# Powered tilt-and-slide sunroof module

**Who needs it**
- A car maker wants one large glass panel for a family car: raised at the rear for fresh air, or slid open.
- The module is fitted from the cabin. Volume is 30,000 a year.

**What it must fit**
- Roof opening 843 × 1,131 mm on its centre lines, ends bowed; roof crowned across to a 5,200 mm radius.
- Bonding strips under the roof along both sides, starting 445 mm from the centre line.
- Two M6 points a side: one 481 mm from the centre line and 639 mm behind the opening's front edge, one on an upright face at 445 mm and 1,227 mm.
- Four corner drain hoses, 10 mm bore. The body has a water channel behind the rear edge.
- 12 V, 15 A fuse. The car's controller counts motor pulses and reverses on a 100 N pinch.

**Use**
- Rear edge rises at least 35 mm; panel slides at least 450 mm; full opening within 10 s.
- Stays shut at 200 km/h (670 N suction); closes at 120 km/h (240 N).
- Closed panel bears 300 N spread over it.
- Holds wherever it stops; can be closed with a flat battery.
- No water in the cabin; −40 to +90 °C; 10,000 cycles.
- Panel height adjustable by 1 mm each way after fitting.
- Drive replaceable from the cabin with the glass in place.
- Glazing to UNECE R43.

**Limits**
- Length 1,600 mm; mass 20 kg.
- 100 mm below the top of the glass at the centre.
- Side frame beside the occupants' heads: 35 mm high.
- Cost aim: €250 ex works.

**Maker**
- A roof-systems supplier with machining, welding, presses, moulding, painting and assembly, and regional suppliers of castings, forgings, glass, rubber, extrusions, springs, sintered parts, heat treatment and electrics.

## Design

## What the wind and the opening settle

The opening fixes the pane. With an 8 mm bulb seal squeezed 2 mm all round, and the surround's edge between seal and glass, the glass comes to 820 × 1,115 mm. At 4 mm thick it weighs 9 kg, over half the module.

Suction at 200 km/h is the largest load: 670 N, or 335 N a side, acting 528 mm behind the pane's front corners. The 300 N pressing down is smaller, even with the pane's weight added. Open, the pane is an overhang that must survive bumps.

## Over the roof, not under it

| Choice | Alternative | Why it loses |
|---|---|---|
| Pane slides over the roof | Pane slides under it | Pane with seal is 1,135 mm; with the least slide, 450 mm, that is 1,585. Only 15 mm of the 1,600 is left for drive and stops |
| One motor, two push-pull cables | A motor on each rail | A second bought motor, and two motors to keep in step, against the €250 aim |
| Hooks at the rear corners | Carriers alone hold the pane | Each cam pin would take 335 × 468/320 = 490 N, and nothing would hold the rear edge, 700 mm behind it |
| Aluminium rails | Steel rails of the same section | About 400 mm² × 1,420 mm is 1.5 kg in aluminium and 4.5 kg in steel; the pair would pass 20 kg |

The rails are 1,420 mm long. Each side of the pane hangs on a steel carrier with two pins, 320 mm apart. The front pin turns in a shoe in the rail. The rear one follows a cam slot in the drive shoe.

## Lift first, then travel

The pane must clear the roof before it moves back. Closed, a slider on each cam pin stands in an upright-sided notch in the rail's inner wall, so the pane cannot slide. The drive shoe moves back and its slot lifts the pin:

- 20 mm level, while the rear locks open. Suction on the closed pane therefore does not push on the cable.
- 50 mm of ramp at 12.4 degrees.
- A 3 mm step at 45 degrees, which draws the slider out over the notch's sloped shoulder.

The pin rises 14 mm, so the rear edge rises 14 × 1,026/320 = 45 mm. The slider's upright ends clear the notch after 9.9 mm of lift, with the rear edge 32 mm up. At the full 14 mm the sliders run between wall and deck for 500 mm.

The cam plate is 2 mm hardened C45, moulded into an acetal shoe. The acetal lines the slot's lower flank; above the pin the steel is bare, and suction presses there.

## One motor for both rails

A helical pinion stands between two helical cables and moves both by the same length. Its pitch radius is 7.25 mm. A 3.5 N·m, 90 rpm worm motor gives 3.5/0.00725 = 483 N at the cables together, and 68 mm/s. The full 573 mm takes 8.4 s. I estimate 330 N to tilt against the seal and 400 N to close at 120 km/h. The worm holds the pane wherever it stops.

Tubes of 5.2 mm bore and 5.4 mm rail channels keep the 4.7 mm cables from buckling. The motor lies flat under the front cross member to save depth.

## Locking the rear edge

Each cable's spare tail runs in the opposite rail. In the last 18 mm of closing it pushes a sprung wedge into a hook on the pane. On opening, the spring returns the wedge, 2 mm clear of the hook.

Wind lifts the closing pane, so the hook's lower jaw flares 6 mm and the upper 4. The lower jaw catches the wedge's tip with the pane up to 7.4 mm high. I estimate 5.0 to 6.4 mm at 120 km/h.

## Water, and what it costs in height

Water passing the side seals falls into a gutter 15 mm wide and 8 deep along each rail. A trough in the cross member brings the front water there. Two dammed spigots empty each gutter. The gutter lies under the carriers, whose lowest edge is 3.2 mm above the track's underside, so it must hang below the track.

## Pieces and processes at 30,000 a year

| Pieces | Material | Process and what it asks |
|---|---|---|
| Rails | 6063-T6 | Extruded, then milled; one die serves both sides, as the section turned end for end is its own mirror image |
| Pane | Toughened glass | Bought bent; no holes |
| Surround | TPU | Moulded over glass, reinforcements and braces; the mould shuts on the glass |
| Cross member | PBT-GF30 | Moulded; 3 mm walls, open below, drafted |
| Housing, end stops, wedges, tube blocks, drains | PA6-GF30 | Moulded; cored and drafted |
| Shoes, sliders | Acetal | Moulded; running play |
| Reinforcements, carriers, hooks | S355 | Stamped from 3, 5 and 4 mm strip; rounded corners |
| Braces, corner plates, side tabs | S235 | Stamped, painted |
| Keepers | DC01 | Stamped and bent from 1 mm |
| Cam plates, guide clip | C45 | Stamped, hardened |
| Pins | Stainless 420 | Headed, knurled, hardened at the running end |
| Pinion | Sintered steel | Pressed, hobbed, hardened |
| Guide tubes | Stainless 304 | Cut and bent to a 50 mm radius |
| Lock springs; buffers | Spring steel; foam | Coiled; die-cut |

Motor, cables, seal, connector and fasteners are bought.

## Order of assembly

1. Mould the surround round glass and steel; snap on the seal.
2. Hook the cables into the drive shoes. Press pins into the carriers; add buffers and sliders.
3. Put clip and tubes into the drive housing. Rivet the tabs and seal the drains to the rails, bring the rails onto the tubes and screw in the tube blocks.
4. Lower the cross member, set the rails to width in a fixture and screw up.
5. Feed shoes and cables in from the rear. Close the rails with wedges, springs, end stops and keepers.
6. Fit the carriers. Hold both drive shoes at closed, which times them, and fit the motor from below.
7. Lower the pane, add the hooks, level it and tighten the ten glass screws.

## Check against the brief

- **Opening, fixings, hoses, supply:** met. The seal, 847 × 1,135 mm, is squeezed into 843 × 1,131; the flanges start at 445 mm; the M6 holes lie at 481 and 639 mm, and at 445 and 1,227; four 11 mm spigots grip the 10 mm hoses; 70 W at 12 V draws 5.8 A of the 15.
- **Fitting from the cabin:** met by size; the flanges bond from below, and the surround, 831 mm wide at the seal's seat, rises through the 843 mm opening. Its two soft rear flaps, 847 mm across, must bend to pass, which is to be tested.
- **Rear edge 35 mm:** met, 45. **Slide 450 mm:** met, 500.
- **Opening in 10 s:** met by calculation, 8.4 s.
- **Shut at 200 km/h:** to be tested; the pane is held at six points.
- **Closing at 120 km/h:** to be tested. The motor will not close the pane at 200 km/h.
- **300 N on the closed pane:** to be tested.
- **Holding position:** met by the worm. **Flat battery:** met; a key in the motor shaft frees the worm.
- **Leaks, temperature, 10,000 cycles, R43:** to be tested.
- **Height adjustment 1 mm:** met; M5 screws in 8 mm slots give 1.5 mm each way.
- **Drive replacement:** met for the motor and pinion, which pass down through the housing's floor; missed for the cables, whose drive shoes come out only with the carriers off. Before release the cable ends must be made to unhook from the shoes with these left in the rails, and the cables to come out from the cabin. The model still lacks both changes.
- **Length 1,600 mm:** met, 1,420. **Mass 20 kg:** met, 17.
- **Depth 100 mm:** met, 89.5 to the motor's underside.
- **Side frame 35 mm:** missed. It is 42 mm over gutter and flange, and 62 at the front hose spigots. Taking out 7 mm would cost gutter depth and lift, so a question to the car maker, to be settled before release: can the roof lining take these heights?
- **Cost €250:** not costed; to be worked out from suppliers' prices before release. One motor, one rail die and small parts that fit either side serve it.
- **Pinch:** the drive can push 483 N, so the 100 N limit rests wholly on the car's controller, and is to be tested with it.

The open pane is the weak spot. I estimate that its rear end sags 5 mm, and 9 on a 2 g bump, with 11 mm of room over the roof. A 300 N load laid on it when open would bring it down onto the roof. This stays open: the carriers and reinforcements must be stiffened, or soft rests added under the pane's rear corners, and the model has neither yet. The car maker must also say what load the open pane has to bear.

design.py (build123d, millimetres) builds the pieces and their assembly, and ends with product, the parts list, where each made piece names the folder of its shop programs. Its other words: bodies: what moves as one, the first standing still; joins: how the copies of a body hold; joints: a tree, each at 0 in the pose drawn; holds_by: the pair that keeps a setting, or hand, or load; stops: copies that meet at the end of a range; couples: gears, screws, belts and cables; followers: pushed along until they touch; springs: their two ends; cables: drawn only; order: each copy with the way it comes from, and how far; show: about six seconds of the product at work; stands: false if it is held, hung or bolted down; mounted: what a wall, door or bench holds; part_of: the larger machine; in_place: wound, tied or threaded where it sits; carries: the load of its use; yearly: how many are made in a year; spec: the ratings, loads, sizes and flows of such a product; turn: leaves its place by turning. Part 1 of 2:

FILE: design.py
"""Tilt-and-slide sunroof module: a crowned pane that unlocks, lifts at the rear and then travels over the roof."""
from functools import cache
from math import acos, asin, atan, atan2, cos, degrees, hypot, pi, radians, sin, tan

from build123d import *

# Heights count from the underside of the rails' tracks, y from the pane's front corners, u outward from a rail's inner face.
PLAY, DRAFT, FINE_DRAFT = 0.2, 1, 0.6
CLEARANCE = {3: 3.4, 4: 4.5, 5: 5.5}  # holes for metric screws

# Pane
GLASS_T, GLASS_TOP, CROWN_R = 4, 60, 5200
CLEAR_X, CLEAR_L, BOW = 395, 1057, 24  # the clear glass: half width, length at the sides, bow of each end
SIDE_LAP, END_LAP = 15, 5  # of the surround on the glass
BAND_X, BAND_Y, GROOVE_X, FLAP_Y = (393, 423.5), (-7, 1078), 400.5, 1050  # side bands; each ends in a flap over the seal's corner
BAND_RISE, STRIP_RISE, FLAP_RISE = 2.5, 1.5, 0.7  # from the top of the glass
BAND_UNDER, STRIP_DROP = 34, 8  # undersides: along the reinforcements, and elsewhere below the top of the glass
SEAL_FRONT, SEAL_REAR, SEAL_R = (BAND_X[1], -16.5, -39), (BAND_X[1], 1069, 1096), 14  # outer edges: corner x, corner y, middle y
SEAL_W, SEAL_T, SEAL_DROP = 8, 0.8, 3.5  # the roof's opening takes 2 of the bulb's 4 mm of travel, and the tilting front edge 1.4 more
NECK, BARB = (1.2, 1.4), (2.4, 2.6)  # reach and height of the rib that holds the seal
ANGLE_T, ANGLE_R, ANGLE_W, ANGLE_Y, ANGLE_TOP = 3, 3, 18, (4, 1051), 38.5  # reinforcement
WEB_Z, WEB_Y = (20, 28.5), (70, 85, 520, 560)  # its web is shallower over the pivot pin, and where it passes over the roof
EAR_Y, EAR_Z, EAR_W, EAR_BOTTOM, EAR_SLOT = (110, 300, 495), 21.5, 26, 14, (8, CLEARANCE[5])  # slots level the pane
HOOK_EAR, HOOK_SCREWS = 1021, (1029, 1043)
KEY_D, KEY_X, KEY_Y = 4, -12.5, range(30, 1040, 100)  # the surround keys through these holes
BRACE_T, BRACE_R, BRACE_Y, BRACE_X, BRACE_Z, BRACE_DROP = 3, 3265, -27, 405, 30, 5  # stands on edge under each end of the glass
BRACES = Pos(), Location((0, CLEAR_L, 0), (0, 0, 180))

# Rail
RAIL_X, RAIL_Y, RAIL_W = 424, (-211, 1209), 21
RAIL_H, RAIL_T = 32, 2
FLANGE_W, FLANGE_Y, FLANGE_Z, BEAD_Z, DECK_W = 37, (-180, 640), 33.5, 35, 34
TIP_U, TIP_Y, TIP_R = 10, 1166, 9
SILL_Y, REAR_BOLT, REAR_BOLT_D = -150, (1190, 16), 7  # the floor's outer sill takes the side tab; an M6 body bolt holds the rear end
TRACK_U, TRACK_Z = (3, 12), 18  # room for the shoes, and top of the wall that the sliders run on
GUTTER_W, GUTTER_Z, GUTTER_Y = 17, (-7, 3), (-192, 1086)  # wet between the two drains only
LEDGE_U, LEDGE_Y = -12, -66  # ahead of the cross member only a ledge of it is left, under the leg
DRAIN_Y, SPIGOT, DAM_Y = (-14, 1078), (11, 7, 22), (2, 6)  # the spigot grips a drain hose of 10 mm bore: outside, bore, length
SPIGOT_LEAD = 2, 9.5  # its nose enters the slack hose: length, tip
CABLE_U, CABLE_Z, CHANNEL_D, CHANNEL_SLIT, CHANNEL_Z = 16, (9.5, 17.5), 5.4, 3, (5, 22)
WINDOW_Y, WINDOW_Z, WINDOW_R = (-19, 45), (4.5, 25), 3  # its rear face backs the ends of the guide tubes
CUTTER_R = 5  # inside corners of the trims
GUTTER_FLOOR, GUTTER_U = GUTTER_Z[0] + RAIL_T, (RAIL_T - GUTTER_W) / 2

# Lift and slide; tracks, slots and cables run greased
PIVOT_Y, CAM_Y, LIFT, SLIDE = 60, 380, 14, 500
DWELL, RAMP_L, STEP, SLOT_W = 20, 50, 3, 6.2  # the cam slot: level while the locks work, a ramp, and a 45 degree step that draws the pane
PIN_D, PIN_TIGHT, PIN_BORE, PIN_L, PIN_HEAD, PIN_EDGE = 6, 0.04, 6.25, 20, (8, 1.5), 0.5
SLIDER_L, SLIDER_Z, SLIDER_T, SLIDER_LEAD, SLIDER_FLANGE = 24, (-4.9, 6.8), 3, 4, (40, (-7.5, 9), 1.6)
LEAD_IN, SHOULDER = 30, 3  # slope of the sliders' ends and of the notch's shoulders, and the shoulders' length
PEG_Y, PEG_D, PEG_L, PEG_HOLE, BUFFER = 12, 3.5, 6.5, 4.8, (14, 5.8, 4)  # the buffers take up a millimetre of width on each side
SHOE_T, SHOE_RIM, SHOE_WEB, FRONT_SHOE_Y, DRIVE_SHOE_Y = 8.5, 2.2, 2.5, (-15, 15), (-105, 10)
CAM_T, CAM_COVER = 2, 1.2
TANG_Y, TANG, FERRULE_D, FERRULE_L = -91, (14, 2.4), 5, 24
CARRIER_X, CARRIER_T, CARRIER_Y, CARRIER_TOP, KEEL = 414.5, 5, (41, 515), 32, (18, 5.8)
PIVOT_Z = TRACK_Z - SLIDER_Z[0] + PLAY / 2
CAM_Z = PIVOT_Z - LIFT
PINS = (PIVOT_Y, PIVOT_Z), (CAM_Y, CAM_Z)
PEGS = [(y + s * PEG_Y, z) for y, z in PINS for s in (-1, 1)]
SHOE_U, SHOE_Z = sum(TRACK_U) / 2, (RAIL_T + PLAY, RAIL_H - RAIL_T - PLAY)
TILT, SWING = degrees(atan2(LIFT, CAM_Y - PIVOT_Y)), hypot(LIFT, CAM_Y - PIVOT_Y) - (CAM_Y - PIVOT_Y)
LAG = DWELL + RAMP_L + STEP
TRAVEL, CAM_PATH = LAG + SLIDE, [(0, CAM_Z), (-DWELL, CAM_Z), (STEP - LAG, PIVOT_Z - STEP), (-LAG, PIVOT_Z)]

# Rear lock: the last of the closing stroke lets each cable's tail push a wedge into a hook on the pane
LOCK_Z, LOCK_STROKE, WEDGE_Y, FINGER_U, FINGER_T, FINGER_NOSE = 24, 18, (-20, 10), -11, 3.9, (4, 1.2)
WEDGE_WALL, TONGUE = 2.6, (30, 5)
HOOK_T, HOOK_Y, HOOK_Z, HOOK_SLOT, HOOK_FLARE = 4, (999, ANGLE_Y[1]), (EAR_BOTTOM, CARRIER_TOP), (20, 4), (8, 4, 6)  # the lower jaw flares more, as wind lifts the closing pane
SPRING_D, SPRING_WIRE, SPRING_L, SPRING_FREE, SPRING_COILS = 8.4, 1.1, 38, 68, 22
BAY_T, BAY_NOSE, CABLE_TIP_L = 4, 12, 8
STOP_NOSE = CAM_Y + DRIVE_SHOE_Y[1] + TRAVEL
LOCK_Y, SPRING_Z = STOP_NOSE + BAY_T + LOCK_STROKE - WEDGE_Y[0], RAIL_T + BAY_T + (SPRING_D + PLAY) / 2
BAY_END = LOCK_Y + WEDGE_Y[1] + SPRING_L

# Cross member
WALL, BEAM_Z, BEAM_DROP, SKIRT_X, SKIRT_Z = 3, 8, 19, 280, 26  # underside; top below the top of the glass; cut-out in the rear skirt
BEAM_X = RAIL_X - 1
BEAM_FRONT, BEAM_REAR = (355, -38, -55), (BEAM_X, -3, -30.5)  # corner x, corner y, middle y
CURB_DROP, TROUGH_W, OUTLET_X, SPRUE_D = 13.5, 10.5, 411, 4.5  # a trough under the front seal empties into the gutters
SPRUE = 0, BEAM_REAR[2] - WALL - TROUGH_W / 2
LEG_X, LEG_Y, LEG_RIBS, LEG_RIB_T = 405, (-200, -73), ((0.2, 19), (5.2, 17)), 2.5  # ribs: from the leg's edge, top
GUSSET = (389, -68)
BUMP_X, BUMP_Y, BUMP_W, BUMP_H = 336, (-38, -28), 10, 2
RIB_T, RIB_X, TUBE_RIB_X = 2, (70, 150, 220), (290, 380)
BOLT_Y, PLATE_W, PLATE_Y = -55, 13, (-70, -11)
PLATE_Z, PLATE_T, SEAT_Z, SEAT_END = 27, 4, 22, -19
SCREW_Y, FOOT_Y, FOOT_D, BOLT_BOSS_D, BOSS_D, PILOT_D = -33, -175, 4, 10, 8.5, 3
WASHERS = {5: (5.3, 10, 1), 4: (4.3, 9, 0.8)}  # bore, outside, thickness
WIDE_HOLES = {BOLT_Y: 6.6, SCREW_Y: 5.8}  # the rails are set to width in a fixture before these screws are tightened

# Side tab and end stop
TAB_Y, TAB_T, TAB_SLOT_U, TAB_SLOT = 602, 3, 57, (11, 9)  # slot for an M6 body bolt
TAB = [(4, -72, 5), (48, -72, 10), (78, 11, 26), (50, 28, 10), (4, 28, 5)]  # u, y, corner radius
RIVET_U, RIVET_Y, RIVET_HOLE = 27, (-60, -22, 16), 4.1
STOP_U, STOP_Y, STOP_TOP, STOP_T, STOP_R = (-2, 7), (GUTTER_Y[1] + PLAY, 1172), 26, 2.2, 9
STOP_SCREW, STOP_SEAT = (3.5, 1157), 24
KEEPER_U, KEEPER_Y, KEEPER_L, KEEPER_T = (-1.5, 8, 22), 1128, 74, 1  # foot's edge, web, top flange's edge

# Drive
DRIVE_Y, DRIVE_Z = -36, 3.5
MODULE, TEETH, HELIX, TIP_D, PINION_H = 1, 14, 15, 15.6, 14  # the teeth lie along the cables' wire, and their tips clear its core
CABLE_D, CABLE_OFF = 4.7, 9
TUBE_D, TUBE_T, TUBE_R, TUBE_X, TUBE_END, JOG_X, JOG = 6, 0.4, 50, 18, WINDOW_Y[1] - 0.3, 140, 8
BLOCK_L, BLOCK_Z, BLOCK_SCREW_Z = 10, (WINDOW_Z[0] + PLAY / 2, RAIL_H - RAIL_T - 2 * PLAY), 25.5
HOUSING_T, SLEEVE_X, SLEEVE_D, CHAMBER_L, CHAMBER_H, POST_H, ARM_W, ARM_RIB_H = 2.5, 30, 9.5, 18, 19, 15, 16, 7
CLIP_T, CLIP_R, CLIP_H, GREASE_D = 1, 1.5, 19.5, 4
MOUNT_X, SOCKET_X, SOCKET_STUD = (-114, 52), -146, 6
GEARBOX, MOTOR_PLATE, MOTOR_SPIGOT, MOTOR_HOLES = (34, 30), 3, 17, [(-36, 0), (36, 0), (12, 20)]
WORM_Y, WORM_D, CAN, CAN_X, LEAD_Y = 10, 11, (32, 60), -44, 4
SHAFT_D, SHAFT_OUT, SHAFT_FLAT, SHAFT_KEY, CIRCLIP = 8, 18.5, 7, 4, (6, 12, 0.7, 5.26)  # circlip: groove, outside, thickness, mouth
PITCH_R, CLIP_W = MODULE * TEETH / 2 / cos(radians(HELIX)), 2 * CABLE_OFF + CABLE_D + 0.3
MOTOR_END, CAN_Z, BLOCK_Y = CAN_X - CAN[1], -CAN[0] / 2 - 1, WINDOW_Y[1] - BLOCK_L / 2
BORES = (-CABLE_OFF, CABLE_Z[0] - DRIVE_Z), (CABLE_OFF, CABLE_Z[1] - DRIVE_Z)
TUBE_Y, FLOOR = DRIVE_Y + CABLE_OFF, CAN[0] / 2 - CAN_Z - DRIVE_Z

FLOOR_HOLES = {**{d: [(GUTTER_U, y)] for y, d in WIDE_HOLES.items()}, SPIGOT[0] + 0.1: [(GUTTER_U, y) for y in DRAIN_Y],
               RIVET_HOLE: [(RIVET_U, TAB_Y + y) for y in RIVET_Y], CLEARANCE[3]: [STOP_SCREW]}
WALL_HOLES = {CLEARANCE[4]: (BLOCK_Y, BLOCK_SCREW_Z), REAR_BOLT_D: REAR_BOLT}
LOW = (Align.CENTER, Align.CENTER, Align.MIN)


def span(a, b, radius=0, mode=Mode.ADD):
    """A rectangle in the open sketch, over the ranges a and b."""
    size = abs(a[1] - a[0]), abs(b[1] - b[0])
    with Locations((sum(a) / 2, sum(b) / 2)):
        return RectangleRounded(*size, radius, mode=mode) if radius else Rectangle(*size, mode=mode)


def about(middle, width):
    return middle - width / 2, middle + width / 2


def corner(sketch, point):
    return sketch.vertices().sort_by_distance((*point, 0))[0]


def rounded(corners):
    """An outline through corners (x, y) or (x, y, radius)."""
    with BuildSketch() as outline:
        Polygon(*[c[:2] for c in corners], align=None)
        for x, y, radius in [c for c in corners if len(c) == 3]:
            fillet(corner(outline, (x, y)), radius)
    return outline.sketch


def boss(places, d, z0, z1, mode=Mode.ADD):
    """Drafted rounds in the open part, d across at z0 and wider toward z1."""
    with Locations(*[Location((x, y, z0), (0 if z1 > z0 else 180, 0, 0)) for x, y in places]):
        Cone(d / 2, d / 2 + abs(z1 - z0) * tan(radians(FINE_DRAFT)), abs(z1 - z0), align=LOW, mode=mode)


def bow(x, y, middle):
    return ThreePointArc((-x, y), (0, middle), (x, y))


@cache
def crown(rise):
    """All that lies under the pane's crown, raised by rise."""
    with BuildPart() as under:
        with BuildSketch(Plane.XZ):
            with Locations((0, GLASS_TOP - CROWN_R)):
                Circle(CROWN_R + rise)
            Rectangle(1200, 200, mode=Mode.INTERSECT)
        extrude(amount=1300, both=True)
    return under.part


def crowned(outline, low, high, draft=0):
    """The outline as a layer that follows the crown; without low it stands on its own plane."""
    with BuildPart() as layer:
        extrude(outline, amount=2 * GLASS_TOP, dir=(0, 0, 1), taper=draft)
        add(crown(high), mode=Mode.INTERSECT)
        if low is not None:
            add(crown(low), mode=Mode.SUBTRACT)
    return layer.part


def bowed(front, rear, radius):
    """An outline with straight sides between two bows."""
    with BuildSketch() as outline:
        with BuildLine():
            ends = bow(*front), bow(*rear)
            for k in (0, 1):
                Line(ends[0] @ k, ends[1] @ k)
        make_face()
        if radius:
            fillet(outline.vertices(), radius)
    return outline.sketch


def pane_outline(side_lap, end_lap, radius):
    x, rise = CLEAR_X + side_lap, BOW * (1 + side_lap / CLEAR_X) ** 2
    front, rear = -BOW - end_lap, CLEAR_L + BOW + end_lap
    return bowed((x, front + rise, front), (x, rear - rise, rear), radius)


@cache
def make_glass():
    return crowned(pane_outline(SIDE_LAP, END_LAP, 8), -GLASS_T, 0)


def ear_edge():
    """The lower edge of a reinforcement, front to rear: y, z, corner radius."""
    deep, shallow = WEB_Z
    ears = [c for a, b in [about(y, EAR_W) for y in EAR_Y] for c in ((a, deep), (a, EAR_BOTTOM), (b, EAR_BOTTOM), (b, deep))]
    return [(y, z, 2.5) for y, z in [(ANGLE_Y[0], shallow), (WEB_Y[0], shallow), (WEB_Y[1], deep), *ears, (WEB_Y[2], deep), (WEB_Y[3], shallow),
                                     (HOOK_EAR, shallow), (HOOK_EAR, EAR_BOTTOM), (ANGLE_Y[1], EAR_BOTTOM)]]


@cache
def make_reinforcement_right():
    with BuildPart() as angle:
        with BuildSketch(Plane.XZ.offset(-ANGLE_Y[1])):
            add(rounded([(0, 0), (0, ANGLE_TOP, ANGLE_R + ANGLE_T), (-ANGLE_W, ANGLE_TOP), (-ANGLE_W, ANGLE_TOP - ANGLE_T), (-ANGLE_T, ANGLE_TOP - ANGLE_T, ANGLE_R), (-ANGLE_T, 0)]))
        extrude(amount=ANGLE_Y[1] - ANGLE_Y[0])
        with BuildSketch(Plane.YZ):
            add(rounded([*ear_edge(), (ANGLE_Y[1], GLASS_TOP), (ANGLE_Y[0], GLASS_TOP)]))
            with Locations(*[(y, EAR_Z) for y in EAR_Y + HOOK_SCREWS]):
                SlotOverall(*EAR_SLOT, rotation=90, mode=Mode.SUBTRACT)
        extrude(amount=-ANGLE_W, mode=Mode.INTERSECT)
        with Locations(*[(KEY_X, y, ANGLE_TOP) for y in KEY_Y]):
            Hole(KEY_D / 2, ANGLE_T)
    return angle.part


def make_reinforcement_left():
    return make_reinforcement_right().mirror(Plane.YZ)


@cache
def make_cross_brace():
    half, centre = degrees(asin(BRACE_X / BRACE_R)), Axis((0, BRACE_Y + BRACE_R, 0), (0, 0, 1))
    with BuildPart() as brace:
        with BuildSketch(Plane.YZ, mode=Mode.PRIVATE) as section:
            span(about(BRACE_Y, BRACE_T), (BRACE_Z, GLASS_TOP))
        revolve(section.sketch.rotate(centre, -half), centre, 2 * half)
        add(crown(-BRACE_DROP), mode=Mode.INTERSECT)
        fillet(brace.edges().filter_by(lambda e: e.length < 1.1 * BRACE_T), BRACE_T / 2)
    return brace.part


def surround_inserts():
    return [make_glass(), Pos(CARRIER_X) * make_reinforcement_right(), Pos(-CARRIER_X) * make_reinforcement_left(), *[p * make_cross_brace() for p in BRACES]]


def surround_wall(reach=0):
    """The outline of the surround where the seal sits on it, moved out by reach."""
    with BuildSketch() as wall:
        add(bowed(SEAL_FRONT, SEAL_REAR, SEAL_R))
        offset(amount=reach - SEAL_W)
    return wall.sketch


def flaps(grow=0):
    with BuildSketch() as pair_of:
        span((BAND_X[0] - grow, BAND_X[1] + grow), (FLAP_Y - grow, BAND_Y[1] + grow), 4)
        mirror(about=Plane.YZ)
    return pair_of.sketch


@cache
def surround_body():
    """The surround, with the room of its inserts still filled."""
    with BuildSketch() as bands:
        span(BAND_X, BAND_Y)
        mirror(about=Plane.YZ)
        add(surround_wall(), mode=Mode.INTERSECT)
    with BuildSketch(Plane.XY.offset(BAND_UNDER)) as beds:
        span((BAND_X[0], BAND_X[1] - SEAL_W), (ANGLE_Y[0] - ANGLE_T, ANGLE_Y[1] + ANGLE_T))
        mirror(about=Plane.YZ)
    with BuildSketch() as grooves:
        for s in (-1, 1):
            span(about(s * GROOVE_X, 1.2), (0, CLEAR_L))
    with BuildPart() as rib:  # it stops short of the flaps
        add(crowned(surround_wall(BARB[0]) - surround_wall(NECK[0]), *about(-SEAL_DROP, BARB[1])))
        add(crowned(surround_wall(NECK[0]), *about(-SEAL_DROP, NECK[1])))
        extrude(flaps(2), amount=GLASS_TOP, mode=Mode.SUBTRACT)
    with BuildPart() as body:
        add([crowned(surround_wall(), -STRIP_DROP, STRIP_RISE), crowned(bands.sketch, 0, BAND_RISE), crowned(flaps(), FLAP_RISE, BAND_RISE), crowned(beds.sketch, None, -GLASS_T), rib.part])
        add(crowned(grooves.sketch, BAND_RISE - 0.7, BAND_RISE + 1), mode=Mode.SUBTRACT)
        extrude(pane_outline(0, 0, 4), amount=2 * GLASS_TOP, dir=(0, 0, 1), mode=Mode.SUBTRACT)
    return body.part


def make_surround():
    with BuildPart() as surround:
        add(surround_body())
        add(surround_inserts(), mode=Mode.SUBTRACT)
    return surround.part


def make_seal():
    """A hollow bulb, whose foot snaps over the surround's rib."""
    level = crowned(surround_wall(), None, -SEAL_DROP).split(Plane.YZ).faces().filter_by(GeomType.CYLINDER).sort_by(SortBy.AREA)[-1]
    path, r = Wire(level.edges().filter_by(lambda e: e.center().X > 1)), SEAL_W / 2
    with BuildPart() as seal:
        with BuildSketch(Plane((0, SEAL_FRONT[2] + SEAL_W, GLASS_TOP - SEAL_DROP), x_dir=(0, -1, 0), z_dir=(-1, 0, 0))):
            span((0, r), (-r, r))
            with Locations((r, 0)):
                Circle(r)
                Circle(r - SEAL_T, mode=Mode.SUBTRACT)
            span((0, BARB[0] + SEAL_T), (-r, r))
            span((0, BARB[0]), about(0, NECK[1]), mode=Mode.SUBTRACT)
            span((NECK[0], BARB[0]), about(0, BARB[1]), mode=Mode.SUBTRACT)
        sweep(path=path)
        mirror(about=Plane.YZ)
    return seal.part


def rail_section():
    with BuildSketch() as section:
        span((0, DECK_W), (0, RAIL_T))  # floor and sill
        span((-GUTTER_W, RAIL_T), GUTTER_Z)
        span((RAIL_T - GUTTER_W, 0), (GUTTER_FLOOR, GUTTER_Z[1]), mode=Mode.SUBTRACT)
        span((0, TRACK_U[0]), (0, TRACK_Z))
        span((RAIL_W - RAIL_T, RAIL_W), (0, RAIL_H))
        span((0, RAIL_W), (RAIL_H - RAIL_T, RAIL_H))  # deck
        span((RAIL_W, FLANGE_W), (RAIL_H - RAIL_T, BEAD_Z))
        span((RAIL_W + RAIL_T, FLANGE_W - RAIL_T), (FLANGE_Z, BEAD_Z), mode=Mode.SUBTRACT)  # takes the adhesive bead to the roof
        span((TRACK_U[1], RAIL_W), CHANNEL_Z)
        for z in CABLE_Z:
            span((TRACK_U[1], CABLE_U), about(z, CHANNEL_SLIT), mode=Mode.SUBTRACT)
            with Locations((CABLE_U, z)):
                Circle(CHANNEL_D / 2, mode=Mode.SUBTRACT)
        fillet(section.vertices(), 0.4)
    return section.sketch


def notch_corners():
    """The cam slider's pocket in the inner wall. Its upright sides hold the pane both ways until it is lifted."""
    front, rear = about(CAM_Y, SLIDER_L + PLAY)
    rear, bottom, knee = rear + SWING, CAM_Z + SLIDER_Z[0] - PLAY, TRACK_Z - SHOULDER * tan(radians(LEAD_IN))
    return [(front - SHOULDER, TRACK_Z), (front, knee), (front, bottom, WINDOW_R), (rear, bottom, WINDOW_R), (rear, knee), (rear + SHOULDER, TRACK_Z)]

@cache
def make_rail_right():
    out, inn, under = 2 * FLANGE_W, -2 * GUTTER_W, 2 * GUTTER_Z[0]
    ahead, past = RAIL_Y[0] - 2 * CUTTER_R, RAIL_Y[1] + 2 * CUTTER_R
    plan = [(0, RAIL_Y[0]), (RAIL_W, RAIL_Y[0]), (RAIL_W, FLANGE_Y[0], CUTTER_R), (out, FLANGE_Y[0]), (out, FLANGE_Y[1]), (DECK_W, FLANGE_Y[1], CUTTER_R), (DECK_W, RAIL_Y[1]),
            (TIP_U, RAIL_Y[1], TIP_R), (TIP_U, TIP_Y), (0, TIP_Y), (0, GUTTER_Y[1]), (inn, GUTTER_Y[1]),
            (inn, LEDGE_Y), (LEDGE_U, LEDGE_Y, CUTTER_R), (LEDGE_U, GUTTER_Y[0]), (0, GUTTER_Y[0])]
    with BuildPart() as rail:
        extrude(Plane.XZ.offset(-RAIL_Y[0]) * rail_section(), amount=RAIL_Y[1] - RAIL_Y[0], dir=(0, 1, 0))
        extrude(rounded(plan), amount=BEAD_Z, both=True, mode=Mode.INTERSECT)
        with BuildSketch(Plane.XY.offset(RAIL_H)):  # the raised flange ends here
            span((0, out), (FLANGE_Y[1], past))
        extrude(amount=BEAD_Z, mode=Mode.SUBTRACT)
        with BuildSketch(Plane.XY.offset(RAIL_T)):  # room for the end stop
            span((inn, TIP_U), (GUTTER_Y[1], past), CUTTER_R)
        extrude(amount=RAIL_H, mode=Mode.SUBTRACT)
        with BuildSketch():  # the gutter ends short of the rail
            for ends in ((ahead, GUTTER_Y[0]), (GUTTER_Y[1], past)):
                span((inn, out), ends)
        extrude(amount=under, mode=Mode.SUBTRACT)
        with BuildSketch():  # and so does the sill
            span((RAIL_W, out), (ahead, SILL_Y), CUTTER_R)
        extrude(amount=2 * RAIL_T, mode=Mode.SUBTRACT)
        with BuildSketch(Plane.YZ):
            span(WINDOW_Y, WINDOW_Z, WINDOW_R)
            span((TIP_Y, past), (under, RAIL_H - RAIL_T), CUTTER_R)
        extrude(amount=RAIL_W - RAIL_T, mode=Mode.SUBTRACT)
        extrude(Plane.YZ * rounded(notch_corners()), amount=TRACK_U[0], dir=(1, 0, 0), mode=Mode.SUBTRACT)
        for d, places in FLOOR_HOLES.items():
            with Locations(*[(u, y, RAIL_T) for u, y in places]):
                Cylinder(d / 2, RAIL_T - under, rotation=(180, 0, 0), align=LOW, mode=Mode.SUBTRACT)
        for d, (y, z) in WALL_HOLES.items():
            with Locations((RAIL_W - RAIL_T, y, z)):
                Cylinder(d / 2, RAIL_T, rotation=(0, 90, 0), align=LOW, mode=Mode.SUBTRACT)
    return rail.part


def make_rail_left():
    return make_rail_right().mirror(Plane.YZ)


def make_drain():
    """A hose spigot under a dam that shuts the gutter behind it; it is bedded in sealant."""
    (outside, bore, length), (lead, tip) = SPIGOT, SPIGOT_LEAD
    with BuildPart() as drain:
        with BuildSketch():
            span(about(0, GUTTER_W - RAIL_T - 4 * PLAY), DAM_Y)
        extrude(amount=GUTTER_Z[1] - GUTTER_FLOOR, taper=FINE_DRAFT)
        with BuildSketch():
            Circle(outside / 2)
        extrude(amount=lead - length, taper=FINE_DRAFT)
        end = drain.faces().sort_by(Axis.Z)[0]
        extrude(end, amount=lead, taper=degrees(atan2(end.edge().radius - tip / 2, lead)))
        boss([(0, 0)], bore - 0.5, -length, length, Mode.SUBTRACT)
    return drain.part


def beam_outline():
    side = [BEAM_FRONT[:2], GUSSET, (LEG_X, LEG_Y[1]), (BEAM_X, LEG_Y[1]), BEAM_REAR[:2]]
    with BuildSketch(Plane.XY.offset(BEAM_Z)) as outline:
        with BuildLine():
            bow(*BEAM_FRONT), bow(*BEAM_REAR)
            for s in (-1, 1):
                Polyline([(s * x, y) for x, y in side])
        make_face()
        for (x, y), radius in zip(side, (30, 20, 20)):
            fillet([corner(outline, (s * x, y)) for s in (-1, 1)], radius)
    return outline


def along_rear(front, rear):
    """A band between two distances ahead of the cross member's rear face."""
    x, y, middle = BEAM_REAR
    return bowed((x, y - front, middle - front), (x, y - rear, middle - rear), 0)


@cache
def cross_member_body():
    """The cross member's outside, before it is hollowed from below."""
    seat_x = about(RAIL_X + GUTTER_U, PLATE_W - 1)
    with BuildPart() as side:
        with BuildSketch(Plane.XY.offset(BEAM_Z)):  # the leg covers the front of the gutter
            span((LEG_X, BEAM_X), (LEG_Y[0], LEG_Y[1] + WALL / 2), 1)
        extrude(amount=WALL, taper=DRAFT)
        for x, top in LEG_RIBS:
            with BuildSketch(Plane.XY.offset(BEAM_Z + WALL)):
                span((LEG_X + x, LEG_X + x + LEG_RIB_T), (LEG_Y[0] + 0.5, LEG_Y[1] + WALL / 2), 1)
            extrude(amount=top - BEAM_Z - WALL, taper=DRAFT)
        with BuildSketch(Plane.XY.offset(SEAT_Z)):  # seat of the corner plate
            span(seat_x, (PLATE_Y[0], SEAT_END), 1)
        extrude(amount=PLATE_Z - SEAT_Z, taper=FINE_DRAFT)
        with BuildSketch(Plane.XY.offset(PLATE_Z)):
            for ends in ((PLATE_Y[0] + RIB_T, BOLT_Y - BOLT_BOSS_D / 2), (BOLT_Y + BOLT_BOSS_D / 2, SEAT_END - WALL)):
                span((seat_x[0] + RIB_T, seat_x[1] - RIB_T), ends, 1)
        extrude(amount=SEAT_Z + 1 - PLATE_Z, taper=FINE_DRAFT, mode=Mode.SUBTRACT)
    with BuildSketch(Plane.XY.offset(BEAM_Z)) as bump:
        span(about(BUMP_X, BUMP_W), BUMP_Y, 2)
    with BuildPart() as curbs:
        add(crowned(Pos(Z=BEAM_Z) * along_rear(TROUGH_W + 2 * WALL, 0), None, -CURB_DROP, DRAFT))
        with BuildSketch(Plane.XY.offset(GLASS_TOP)):
            add(along_rear(TROUGH_W + WALL, WALL))
            Rectangle(2 * (BEAM_X - WALL), 2 * GLASS_TOP, mode=Mode.INTERSECT)
        extrude(amount=-GLASS_TOP, taper=FINE_DRAFT, mode=Mode.SUBTRACT)
        with BuildSketch(Plane.XY.offset(GLASS_TOP)):
            for s in (-1, 1):
                span((s * OUTLET_X, s * (BEAM_X - WALL)), (BEAM_REAR[1] - TROUGH_W, WALL))
        extrude(amount=-GLASS_TOP, taper=FINE_DRAFT, mode=Mode.SUBTRACT)
        with Locations(*[(s * (RAIL_X + GUTTER_U), 0, PLATE_Z) for s in (-1, 1)]):  # the corner plates pass over their ends
            Box(PLATE_W + WALL, GLASS_TOP, GLASS_TOP, align=LOW, mode=Mode.SUBTRACT)
        boss([SPRUE], SPRUE_D, GLASS_TOP - CURB_DROP, BEAM_Z)  # pad of the sprue, on the trough's watershed
    trim = [side.part, crowned(bump.sketch, None, BUMP_H - BEAM_DROP, DRAFT)]
    with BuildPart() as body:
        add(crowned(beam_outline().sketch, None, -BEAM_DROP, DRAFT))
        top = body.faces().filter_by(GeomType.CYLINDER).sort_by(SortBy.AREA)[-1]
        fillet(top.edges().filter_by(lambda e: abs(e.center().X) < BEAM_X - 1).sort_by(Axis.Y)[:-1], 1.5)
        add([curbs.part, *trim, *[t.mirror(Plane.YZ) for t in trim]])
    return body.part


def make_cross_member():
    fixings = lambda y: [(s * (RAIL_X + GUTTER_U), y) for s in (-1, 1)]
    mounts, tube_top, ceiling = [(x, DRIVE_Y) for x in MOUNT_X], CABLE_Z[1] + TUBE_D / 2 + PLAY, GLASS_TOP - BEAM_DROP - WALL
    feet = {0: DRIVE_Z + CLIP_H + CLIP_T + PLAY, **dict.fromkeys(RIB_X, SKIRT_Z), **dict.fromkeys(TUBE_RIB_X, BEAM_Z)}  # the middle rib keeps the guide clip in
    with BuildSketch(Plane.XY.offset(BEAM_Z)) as inside:
        add(beam_outline().sketch_local)
        offset(amount=-WALL)
    with BuildSketch(Plane.XY.offset(BEAM_Z)) as behind:  # the rear skirt clears the drive
        add(along_rear(2 * WALL, -WALL))
        Rectangle(2 * SKIRT_X, 2 * GLASS_TOP, mode=Mode.INTERSECT)
    with BuildSketch(Plane.XY.offset(BEAM_Z)) as ways:  # these slots cradle the guide tubes, and back their bends
        with BuildLine():
            FilletPolyline((SKIRT_X, TUBE_Y), *tube_route(lower=False)[1:], radius=TUBE_R)
            offset(amount=(TUBE_D + 3 * PLAY) / 2)
        make_face()
        mirror(about=Plane.YZ)
    with BuildPart() as ribs:
        with BuildSketch(Plane.XZ):
            for x, foot in feet.items():
                with Locations((x, GLASS_TOP), (-x, GLASS_TOP)):
                    Trapezoid(RIB_T + 0.6, GLASS_TOP - foot, 90 - FINE_DRAFT, rotation=180, align=(Align.CENTER, Align.MIN))
        extrude(amount=LEG_Y[0], both=True)
    with BuildPart() as hollow:
        add(crowned(inside.sketch, None, -BEAM_DROP - WALL, DRAFT))
        extrude(behind.sketch, amount=SKIRT_Z - BEAM_Z, dir=(0, 0, 1), taper=DRAFT)
        add(ribs.part, mode=Mode.SUBTRACT)
        extrude(ways.sketch, amount=tube_top - BEAM_Z, dir=(0, 0, 1), taper=DRAFT)
    with BuildPart() as bosses:
        boss(fixings(BOLT_Y), BOLT_BOSS_D, GUTTER_FLOOR, GLASS_TOP)
        boss(fixings(SCREW_Y), BOSS_D, GUTTER_FLOOR, GLASS_TOP)
        boss(fixings(FOOT_Y), FOOT_D, GUTTER_FLOOR, BEAM_Z + 1)  # the legs stand on the gutters' floors
        boss(mounts, BOSS_D, DRIVE_Z + HOUSING_T, GLASS_TOP)
        add(crown(-BEAM_DROP - WALL / 2), mode=Mode.INTERSECT)
    with BuildPart() as holes:
        boss(fixings(BOLT_Y), CLEARANCE[5], PLATE_Z, GUTTER_FLOOR)
        boss(fixings(SCREW_Y), PILOT_D, SEAT_Z - 2, GUTTER_FLOOR)
        boss(mounts, PILOT_D, ceiling - 1.5, DRIVE_Z + HOUSING_T)
    with BuildPart() as beam:
        add(cross_member_body())
        add(hollow.part, mode=Mode.SUBTRACT)
        add(bosses.part)
        add(holes.part, mode=Mode.SUBTRACT)
    return beam.part


def plate_corners():
    (x0, x1), (y0, y1) = about(0, PLATE_W), [y - BOLT_Y for y in PLATE_Y]
    return [(x, y, 1.5) for x, y in ((x0, y0), (x1, y0), (x1, y1), (x0, y1))]


def make_corner_plate():
    with BuildPart() as plate:
        with BuildSketch():
            add(rounded(plate_corners()))
            Circle(5 / 2, mode=Mode.SUBTRACT)  # M5
        extrude(amount=PLATE_T)
    return plate.part


def make_side_tab():
    with BuildPart() as tab:
        with BuildSketch():
            add(rounded(TAB))
            with Locations((TAB_SLOT_U, 0)):
                SlotOverall(*TAB_SLOT, mode=Mode.SUBTRACT)
            with Locations(*[(RIVET_U, y) for y in RIVET_Y]):
                Circle(RIVET_HOLE / 2, mode=Mode.SUBTRACT)
        extrude(amount=TAB_T / 2, both=True)
    return tab.part


@cache
def make_end_stop_right():
    plug, wall, floor = about(SHOE_U, SHOE_T), (STOP_Y[0], STOP_Y[0] + STOP_T), RAIL_T + KEEPER_T + STOP_T
    with BuildPart() as stop:
        with BuildSketch(Plane.XY.offset(RAIL_T)):
            add(rounded([(STOP_U[0], STOP_Y[0]), (STOP_U[1], STOP_Y[0]), (STOP_U[1], STOP_Y[1]), (STOP_U[0], STOP_Y[1], STOP_R)]))
            span(plug, (STOP_NOSE, wall[1]))  # stops the drive shoe
        extrude(amount=STOP_TOP - RAIL_T, taper=FINE_DRAFT)
        with BuildSketch(Plane.XY.offset(RAIL_T + BAY_T)):  # bay of the lock's wedge and spring
            span((0, RAIL_W), (STOP_NOSE + BAY_T, BAY_END))
        extrude(amount=STOP_TOP, taper=-FINE_DRAFT, mode=Mode.SUBTRACT)
        with Locations((SHOE_U, STOP_NOSE, BAY_NOSE)):
            Box(RAIL_W, 4 * BAY_T, STOP_TOP, align=LOW, mode=Mode.SUBTRACT)
        with BuildSketch(Plane.XY.offset(STOP_TOP)):
            span((plug[0] + STOP_T, plug[1] - STOP_T), (BAY_END + STOP_T, wall[0]), 1)
            inner, end = STOP_U[0] + STOP_T, STOP_Y[1] - STOP_T
            add(rounded([(inner, wall[1]), (RAIL_W, wall[1]), (RAIL_W, end), (inner, end, STOP_R - STOP_T)]))
        extrude(amount=floor - STOP_TOP, taper=FINE_DRAFT, mode=Mode.SUBTRACT)
        boss([STOP_SCREW], 7.2, STOP_SEAT, floor)
        boss([STOP_SCREW], CLEARANCE[3], STOP_SEAT, RAIL_T, Mode.SUBTRACT)
        with BuildSketch(Plane.XY.offset(RAIL_T)):  # lies on the keeper's foot
            span((-GUTTER_W, RAIL_W), (KEEPER_Y - KEEPER_L / 2 - PLAY, RAIL_Y[1]))
        extrude(amount=KEEPER_T, mode=Mode.SUBTRACT)
    return stop.part


def make_end_stop_left():
    return make_end_stop_right().mirror(Plane.YZ)


def make_keeper():
    """A Z that laps the cut-back end of the rail's deck and holds it down; one of its two holes serves on each side of the roof."""
    (foot, web, top), t = KEEPER_U, KEEPER_T
    with BuildPart() as keeper:
        with BuildSketch(Plane.XZ):
            add(rounded([(foot, RAIL_T), (web + t, RAIL_T, 2 * t), (web + t, RAIL_H, t), (top, RAIL_H), (top, RAIL_H + t), (web, RAIL_H + t, 2 * t), (web, RAIL_T + t, t), (foot, RAIL_T + t)]))
        extrude(amount=KEEPER_L / 2, both=True)
        fillet(keeper.edges().filter_by(Axis.Z).filter_by(lambda e: e.length < 2 * t), t)
        with Locations(*[(STOP_SCREW[0], s * (STOP_SCREW[1] - KEEPER_Y), RAIL_T + t) for s in (-1, 1)]):
            Hole(CLEARANCE[3] / 2, t)
    return keeper.part


@cache
def make_lock_wedge_right():
    """Its strut slides between the rail's wall and deck, its blades in the cables' slits, and its finger into the hook."""
    (front, rear), (nose, tip) = WEDGE_Y, FINGER_NOSE
    with BuildSketch(Plane.XZ) as section:
        span((FINGER_U, WEDGE_WALL), about(LOCK_Z, FINGER_T))
        span((PLAY, PLAY + WEDGE_WALL), (TRACK_Z + PLAY / 2, RAIL_H - RAIL_T - PLAY / 2))
        span((WEDGE_WALL, SHOE_U + WEDGE_WALL / 2), about(LOCK_Z, WEDGE_WALL))
        span(about(SHOE_U, WEDGE_WALL), (RAIL_T + BAY_T + PLAY, LOCK_Z))
        for z, heel in zip(CABLE_Z, (TRACK_U[0] + PLAY, SHOE_U)):  # the lower blade's heel runs on the inner wall
            span((heel, CABLE_U + 2), about(z, CHANNEL_SLIT - PLAY))
    with BuildPart() as wedge:
        for length in WEDGE_Y:
            extrude(section.sketch, amount=-length, taper=FINE_DRAFT)
        with BuildSketch(Plane.YZ):  # lead-in
            for s in (-1, 1):
                Polygon(*[(y, LOCK_Z + s * z) for y, z in ((rear - nose, FINGER_T / 2), (rear, tip / 2), (rear, FINGER_T / 2))][::s], align=None)
        extrude(amount=FINGER_U, mode=Mode.SUBTRACT)
        with BuildSketch(Plane.XZ.offset(-rear)):  # carries the spring
            span(about(SHOE_U, WEDGE_WALL - 2 * PLAY), about(SPRING_Z, TONGUE[1]))
        extrude(amount=-TONGUE[0], taper=FINE_DRAFT)
    return wedge.part


def make_lock_wedge_left():
    return make_lock_wedge_right().mirror(Plane.YZ)


def make_lock_spring():
    with BuildPart() as spring:
        Cylinder(SPRING_D / 2, SPRING_L, align=LOW)
        Hole(SPRING_D / 2 - SPRING_WIRE)
    return spring.part


def hook_corners():
    (front, rear), (low, high), (flare, upper, lower) = HOOK_Y, HOOK_Z, HOOK_FLARE
    jaw = lambda s, spread: [(front + y, LOCK_Z + s * (HOOK_SLOT[1] / 2 + z), r) for y, z, r in ((0, spread, 1), (flare, 0, 4), (HOOK_SLOT[0], 0, 1.8))]
    return [(front, low, 1), (rear, low, 3), (rear, high, 3), (front, high, 1), *jaw(1, upper), *jaw(-1, lower)[::-1]]


def make_hook():
    with BuildPart() as hook:
        with BuildSketch(Plane.YZ):
            add(rounded(hook_corners()))
            with Locations(*[(y, EAR_Z) for y in HOOK_SCREWS]):
                Circle(5 / 2, mode=Mode.SUBTRACT)  # M5
        extrude(amount=HOOK_T / 2, both=True)
    return hook.part


def carrier_corners():
    (front, rear), (half, keel) = CARRIER_Y, (KEEL[0], CAM_Z - KEEL[1])
    return [(y, z, 4) for y, z in [(front, EAR_BOTTOM), (CAM_Y - 2 * half, EAR_BOTTOM), (CAM_Y - half, keel), (CAM_Y + half, keel), (CAM_Y + 2 * half, EAR_BOTTOM),
                                   (rear, EAR_BOTTOM), (rear, CARRIER_TOP), (front, CARRIER_TOP)]]


def make_carrier():
    with BuildPart() as carrier:
        with BuildSketch(Plane.YZ):
            add(rounded(carrier_corners()))
            for d, places in ((PIN_D, PINS), (PEG_HOLE, PEGS), (5, [(y, EAR_Z) for y in EAR_Y])):  # the last are M5
                with Locations(*places):
                    Circle(d / 2, mode=Mode.SUBTRACT)
        extrude(amount=CARRIER_T / 2, both=True)
    return carrier.part


def pin_profile():
    r, head, under, edge = (PIN_D + PIN_TIGHT) / 2, PIN_HEAD[0] / 2, -PIN_HEAD[1], PIN_EDGE
    return [(0, under), (head - edge, under), (head, under + edge), (head, 0), (r, 0), (r, PIN_L - edge), (r - edge, PIN_L), (0, PIN_L)]


def make_pin():
    with BuildPart() as pin:
        with BuildSketch(Plane.XZ):
            Polygon(*pin_profile(), align=None)
        revolve(axis=Axis.Z)
    return pin.part


def make_slider():
    """Runs between the rail's wall and deck, with its flange on their inner faces. The pegs keep it near level over the notch."""
    (low, high), end, (length, heights, flange) = SLIDER_Z, SLIDER_L / 2, SLIDER_FLANGE
    side = [(end - SLIDER_LEAD, low), (end, low + SLIDER_LEAD * tan(radians(LEAD_IN))), (end, high, 1.5)]
    with BuildPart() as slider:
        with BuildSketch(Plane.YZ):
            span(about(0, length), heights, 3)
        extrude(amount=-flange)
        with BuildSketch(Plane.YZ):
            add(rounded([*side, *[(-y, *rest) for y, *rest in side[::-1]]]))
            for s in (-1, 1):
                span((s * (PIN_BORE / 2 + SHOE_RIM), s * (end - SHOE_RIM)), (low + SHOE_WEB, high - SHOE_RIM), 1, Mode.SUBTRACT)
        extrude(amount=SLIDER_T)
        with BuildSketch(Plane.YZ.offset(-flange)):
            with Locations((-PEG_Y, 0), (PEG_Y, 0)):
                Circle(PEG_D / 2)
        extrude(amount=-PEG_L, taper=FINE_DRAFT)
        Cylinder(PIN_BORE / 2, 2 * PEG_L, rotation=(0, 90, 0), mode=Mode.SUBTRACT)
    return slider.part


def make_buffer():
    with BuildPart() as buffer:
        Cylinder(BUFFER[0] / 2, BUFFER[2], align=LOW)
        Hole(BUFFER[1] / 2)
    return buffer.part


def shoe_outline(ends, inset, radius, mode=Mode.ADD):
    span((ends[0] + inset, ends[1] - inset), (SHOE_Z[0] + inset, SHOE_Z[1] - inset), radius, mode)


def make_front_shoe():
    with BuildPart() as shoe:
        with BuildSketch(Plane.YZ):
            shoe_outline(FRONT_SHOE_Y, 0, 3)
            with Locations((0, PIVOT_Z)):
                Circle(PIN_BORE / 2, mode=Mode.SUBTRACT)
        extrude(amount=SHOE_T / 2, taper=FINE_DRAFT)
        with BuildSketch(Plane.YZ.offset(SHOE_WEB / 2)):  # cored from both sides
            shoe_outline(FRONT_SHOE_Y, SHOE_RIM, 1)
            with Locations((0, PIVOT_Z)):
                Circle(PIN_BORE / 2 + SHOE_RIM, mode=Mode.SUBTRACT)
        extrude(amount=SHOE_T, mode=Mode.SUBTRACT)
        mirror(about=Plane.YZ)
    return shoe.part


def cam_slot():
    with BuildSketch() as slot:
        with BuildLine():
            FilletPolyline(*CAM_PATH, radius=5)
            offset(amount=SLOT_W / 2)
        make_face()
    return slot.sketch

def tang_slots():
    """For the lower cable on the right, and for the upper on the left."""
    return [(about(TANG_Y, TANG[0] + PLAY), about(z, TANG[1] + PLAY)) for z in CABLE_Z]


@cache
def make_cam_plate():
    with BuildPart() as plate:
        with BuildSketch(Plane.YZ):
            shoe_outline(DRIVE_SHOE_Y, CAM_COVER, 2)
            add(cam_slot(), mode=Mode.SUBTRACT)
            for y, z in tang_slots():
                span(y, z, mode=Mode.SUBTRACT)
        extrude(amount=CAM_T / 2, both=True)
    return plate.part


def make_drive_shoe():
    """Moulded over the cam plate. It lines the slot's lower flank, and leaves the steel bare above it."""
    top = PIVOT_Z + SLOT_W / 2
    with BuildPart() as shoe:
        with BuildSketch(Plane.YZ):
            shoe_outline(DRIVE_SHOE_Y, 0, 3)
            add([cam_slot(), rounded([(SLOT_W - 2, CAM_Z), (SLOT_W - 2, top, 2), (-LAG, top), *CAM_PATH[:0:-1]])], mode=Mode.SUBTRACT)
            for y, z in tang_slots():
                span(y, z, mode=Mode.SUBTRACT)
        extrude(amount=SHOE_T / 2, taper=FINE_DRAFT)
        mirror(about=Plane.YZ)
        add(make_cam_plate(), mode=Mode.SUBTRACT)
    return shoe.part


def make_cable_end():
    with BuildPart() as end:
        Cylinder(FERRULE_D / 2, FERRULE_L, rotation=(90, 0, 0))
        Box(CABLE_U - TRACK_U[0] - 1, *TANG, align=(Align.MAX, Align.CENTER, Align.CENTER))
    return end.part


def make_cable_tip():
    with BuildPart() as tip:
        Cylinder(CABLE_D / 2, CABLE_TIP_L, rotation=(90, 0, 0), align=LOW)
        chamfer(tip.edges().sort_by(Axis.Y)[-1], 0.6)
    return tip.part


def tube_route(lower):
    """Corners of a guide tube's centre line, from the pinion to the right rail."""
    x, front = RAIL_X + CABLE_U, DRIVE_Y - CABLE_OFF
    start = [(TUBE_X, front), (JOG_X, front), (JOG_X + 2 * CABLE_OFF / tan(radians(JOG)), TUBE_Y)] if lower else [(TUBE_X, TUBE_Y)]
    return [*start, (x, TUBE_Y), (x, TUBE_END)]


def tube(route):
    with BuildPart() as guide:
        with BuildLine() as path:
            FilletPolyline(*route, radius=TUBE_R)
        with BuildSketch(Plane((*route[0], 0), z_dir=(1, 0, 0))):
            Circle(TUBE_D / 2)
            Circle(TUBE_D / 2 - TUBE_T, mode=Mode.SUBTRACT)
        sweep(path=path.line)
    return guide.part


def make_lower_tube():
    return tube(tube_route(lower=True))


def make_upper_tube():
    return tube(tube_route(lower=False))


def tube_block_body():
    outer = RAIL_W - RAIL_T
    with BuildPart() as body:
        with BuildSketch(Plane.YZ.offset(outer)):
            span(about(0, BLOCK_L), BLOCK_Z, WINDOW_R)
        extrude(amount=PLAY - outer, taper=FINE_DRAFT)
        with BuildSketch(Plane.YZ.offset(PLAY)):
            span(about(0, BLOCK_L - 2 * SHOE_RIM), (BLOCK_Z[0] + SHOE_RIM, BLOCK_SCREW_Z - BOSS_D / 2), 1)
        extrude(amount=CABLE_U - TUBE_D / 2 - SHOE_RIM - PLAY, taper=FINE_DRAFT, mode=Mode.SUBTRACT)
    return body.part


def make_tube_block():
    """Lines two guide tubes up with their channels and holds them to the rail's outer wall; the front shoe closes against it."""
    with BuildPart() as block:
        add(tube_block_body())
        with BuildSketch(Plane.XZ):
            with Locations(*[(CABLE_U + TUBE_D / 2, z) for z in CABLE_Z]):
                SlotOverall(2 * TUBE_D + 0.1, TUBE_D + 0.1)
        extrude(amount=BLOCK_L, both=True, mode=Mode.SUBTRACT)
        with BuildSketch(Plane.YZ):
            with Locations((0, BLOCK_SCREW_Z)):
                Circle(PILOT_D / 2)
        extrude(amount=RAIL_W, taper=-FINE_DRAFT, mode=Mode.SUBTRACT)
    return block.part


def housing_body():
    chamber = CHAMBER_L, CLIP_W + 2 * CLIP_T + PLAY
    with BuildPart() as body:
        with BuildSketch() as base:
            Rectangle(2 * SLEEVE_X + 2, chamber[1] + 2 * HOUSING_T + 1)
            span((SOCKET_X - ARM_W / 2, MOUNT_X[1] + ARM_W / 2), about(0, ARM_W))
            span(about(MOTOR_HOLES[2][0], ARM_W), (0, MOTOR_HOLES[2][1] + BOSS_D / 2 + 1))
            fillet(base.vertices(), 2)
        extrude(amount=HOUSING_T)
        for y, z in BORES:
            with BuildSketch(Plane.XY.offset(HOUSING_T)):
                span((-SLEEVE_X, SLEEVE_X), about(y, SLEEVE_D))
            extrude(amount=z + SLEEVE_D / 2 - HOUSING_T, taper=FINE_DRAFT)
        with BuildSketch(Plane.XY.offset(HOUSING_T)):
            RectangleRounded(*[side + 2 * HOUSING_T for side in chamber], 2)
        extrude(amount=CHAMBER_H - HOUSING_T, taper=FINE_DRAFT)
        with BuildSketch(Plane.XY.offset(HOUSING_T)):  # stiffens the motor's arm
            span((MOUNT_X[0] + BOSS_D, MOTOR_HOLES[0][0]), about(0, RIB_T))
        extrude(amount=POST_H - HOUSING_T, taper=FINE_DRAFT)
        with BuildSketch(Plane.XY.offset(HOUSING_T)):  # and the socket's
            span((SOCKET_X, MOUNT_X[0] + ARM_W), about(ARM_W / 2 - 1.5, RIB_T))
        extrude(amount=ARM_RIB_H, taper=FINE_DRAFT)
        boss(MOTOR_HOLES, BOSS_D, POST_H, HOUSING_T)
        with BuildSketch(Plane.XY.offset(HOUSING_T)):
            Rectangle(*chamber)
        extrude(amount=CLIP_H, taper=-FINE_DRAFT, mode=Mode.SUBTRACT)
    return body.part


def cable_bores(end=SLEEVE_X):
    """The right half of both cable bores, with the sockets of the tubes."""
    with BuildPart() as bores:
        for x0, x1, d in ((0, TUBE_X, TUBE_D - 2 * TUBE_T), (TUBE_X, end, TUBE_D + PLAY)):
            with Locations(*[Location((x0, y, z), (0, 90, 0)) for y, z in BORES]):
                Cylinder(d / 2, x1 - x0, align=LOW)
    return bores.part


def make_drive_housing():
    with BuildPart() as housing:
        add(housing_body())
        add([cable_bores(), cable_bores().mirror(Plane.YZ)], mode=Mode.SUBTRACT)
        with BuildSketch():  # cored under the upper bore
            for s in (-1, 1):
                span((s * (CHAMBER_L / 2 + HOUSING_T), s * (SLEEVE_X - HOUSING_T)), about(CABLE_OFF, SLEEVE_D - 4), 1)
        extrude(amount=BORES[1][1] - SLEEVE_D / 2, taper=DRAFT, mode=Mode.SUBTRACT)
        boss(MOTOR_HOLES, PILOT_D + PLAY, POST_H, 0, Mode.SUBTRACT)
        for x, d in ((0, MOTOR_SPIGOT + PLAY / 2), (MOUNT_X[0], CLEARANCE[4]), (MOUNT_X[1], CLEARANCE[4]), (SOCKET_X, SOCKET_STUD)):
            with Locations((x, 0)):
                Cylinder(d / 2, HOUSING_T, align=LOW, mode=Mode.SUBTRACT)
    return housing.part


def make_guide_clip():
    """A hardened U over the pinion; its legs back both cables at the mesh."""
    with BuildPart() as clip:
        with BuildSketch(Plane.YZ):
            for grow, mode in ((CLIP_T, Mode.ADD), (0, Mode.SUBTRACT)):
                y, top = CLIP_W / 2 + grow, CLIP_H + grow
                add(rounded([(-y, HOUSING_T), (y, HOUSING_T), (y, top, CLIP_R + grow), (-y, top, CLIP_R + grow)]), mode=mode)
        extrude(amount=CHAMBER_L / 2 - PLAY, both=True)
        with Locations((0, 0, CLIP_H + CLIP_T)):
            Hole(GREASE_D / 2, CLIP_T)
    return clip.part


def pinion_outline():
    """Across the axis. The normal pressure angle is 20 degrees."""
    base, root = PITCH_R * cos(atan(tan(radians(20)) / cos(radians(HELIX)))), PITCH_R - 1.25 * MODULE
    involute = lambda r: tan(acos(base / r)) - acos(base / r)
    half = lambda r: pi / 2 / TEETH + involute(PITCH_R) - involute(r)
    flank = [(r * cos(half(r)), r * sin(half(r))) for r in (base, PITCH_R, TIP_D / 2)]
    with BuildSketch() as tooth:
        with BuildLine():
            ThreePointArc(*flank)
            Line((0, 0), flank[0])
            Line(flank[2], (flank[2][0], 0))
            mirror(about=Plane.XZ)
        make_face()
    with BuildSketch() as outline:
        Circle(root)
        with PolarLocations(0, TEETH):
            add(tooth.sketch)
    return outline.sketch


def shaft_section(play=0):
    """The motor's 8 mm shaft with its flat."""
    with BuildSketch() as section:
        Circle((SHAFT_D + play) / 2)
        span((SHAFT_FLAT - SHAFT_D / 2 + play / 2, SHAFT_D), (-SHAFT_D, SHAFT_D), mode=Mode.SUBTRACT)
    return section.sketch


def make_pinion():
    twist = degrees(PINION_H * tan(radians(HELIX)) / PITCH_R)
    with BuildPart() as pinion:
        add(Solid.extrude_linear_with_rotation(pinion_outline().face(), (0, 0, 0), (0, 0, PINION_H), twist))
        extrude(shaft_section(PLAY / 2), amount=PINION_H, mode=Mode.SUBTRACT)
    return pinion.part


def make_gear_motor():
    with BuildPart() as motor:
        with BuildSketch():
            for x, y in MOTOR_HOLES:
                SlotCenterPoint((x / 2, y / 2), (x, y), BOSS_D + 1)
            with Locations(*MOTOR_HOLES):
                Circle(CLEARANCE[4] / 2, mode=Mode.SUBTRACT)
        extrude(amount=-MOTOR_PLATE)
        Cylinder(GEARBOX[0] / 2, GEARBOX[1], rotation=(180, 0, 0), align=LOW)
        Cylinder(MOTOR_SPIGOT / 2, HOUSING_T - PLAY, align=LOW)
        with Locations(Location((CAN_X, WORM_Y, CAN_Z), (0, 90, 0))):
            Cylinder(WORM_D / 2, -CAN_X, align=LOW)
            Cylinder(CAN[0] / 2, CAN[1], rotation=(180, 0, 0), align=LOW)
        fillet(motor.faces().sort_by(Axis.X)[0].edges(), 1.5)
        Hole(SHAFT_D / 2 + 0.05)
    return motor.part


def make_motor_shaft():
    with BuildPart() as shaft:
        extrude(shaft_section(), amount=SHAFT_OUT)
        with Locations((0, 0, -GEARBOX[1])):
            Cylinder(SHAFT_D / 2, GEARBOX[1] + HOUSING_T, align=LOW)
        with BuildSketch(Plane.XY.offset(HOUSING_T + PINION_H)):
            Circle(SHAFT_D)
            Circle(CIRCLIP[0] / 2, mode=Mode.SUBTRACT)
        extrude(amount=CIRCLIP[2] + 0.04, mode=Mode.SUBTRACT)
        with BuildSketch(Plane.XY.offset(-GEARBOX[1])):  # a key pushed in here frees the worm, to wind the roof by hand
            RegularPolygon(SHAFT_KEY / 2, 6, major_radius=False)
        extrude(amount=2 * SHAFT_KEY, mode=Mode.SUBTRACT)
    return shaft.part


def make_circlip():
    groove, outside, thickness, mouth = CIRCLIP
    with BuildPart() as clip:
        with BuildSketch():
            Circle(outside / 2)
            Circle(groove / 2, mode=Mode.SUBTRACT)
            span((0, outside), about(0, mouth), mode=Mode.SUBTRACT)
        extrude(amount=thickness)
    return clip.part


def make_socket():
    with BuildPart() as socket:
        with BuildSketch(Plane.YZ.offset(-12)):
            span((-8, 8), (-10, 0), 2)
        extrude(amount=24)
        with BuildSketch(Plane.YZ.offset(-12)):
            span((-6.5, 6.5), (-8.5, -1.5), 1)
        extrude(amount=12, mode=Mode.SUBTRACT)
        Cylinder((SOCKET_STUD - PLAY) / 2, HOUSING_T + PLAY / 2, align=LOW)
        with Locations((0, 0, HOUSING_T + PLAY / 2)):  # split, barbed stud
            Cone(SOCKET_STUD / 2 + 0.35, SOCKET_STUD / 2 - 0.5, 3, align=LOW)
        Box(SOCKET_STUD - 2.5, 2 * SOCKET_STUD, 6, align=LOW, mode=Mode.SUBTRACT)
    return socket.part


def screw(d, length, head_d, head_h, key):
    with BuildPart() as bolt:
        Cylinder(head_d / 2, head_h, align=LOW)
        fillet(bolt.edges().sort_by(Axis.Z)[-1], 0.8 * head_h)
        with BuildSketch(Plane.XY.offset(head_h)):
            RegularPolygon(key / 2, 6, major_radius=False)
        extrude(amount=-0.6 * head_h, mode=Mode.SUBTRACT)
        with Locations((0, 0, -length)):
            Cylinder(d / 2, length, align=LOW)
    return bolt.part


def washer(size):
    bore, outside, thickness = WASHERS[size]
    with BuildPart() as ring:
        Cylinder(outside / 2, thickness, align=LOW)
        Hole(bore / 2)
    return ring.part


def make_nut():
    with BuildPart() as nut:
        with BuildSketch():
            RegularPolygon(5.5 / 2, 6, major_radius=False)
            Circle(3 / 2, mode=Mode.SUBTRACT)
        extrude(amount=4)
    return nut.part


def make_rivet():
    grip, head = RAIL_T + TAB_T, 2.4
    with BuildPart() as rivet:
        with BuildSketch(Plane.XZ):
            add(rounded([(0, head), (0, -grip - head), (3.5, -grip - head, 2.3), (3.5, -grip), (2, -grip), (2, 0), (3.5, 0), (3.5, head, 2.3)]))
        revolve(axis=Axis.Z)
    return rivet.part


def at(x, y, z):
    return [x, y, z + FLOOR]


def place(x=0, y=0, z=0, turn=(0, 0, 0)):
    return Location(at(x, y, z), turn)
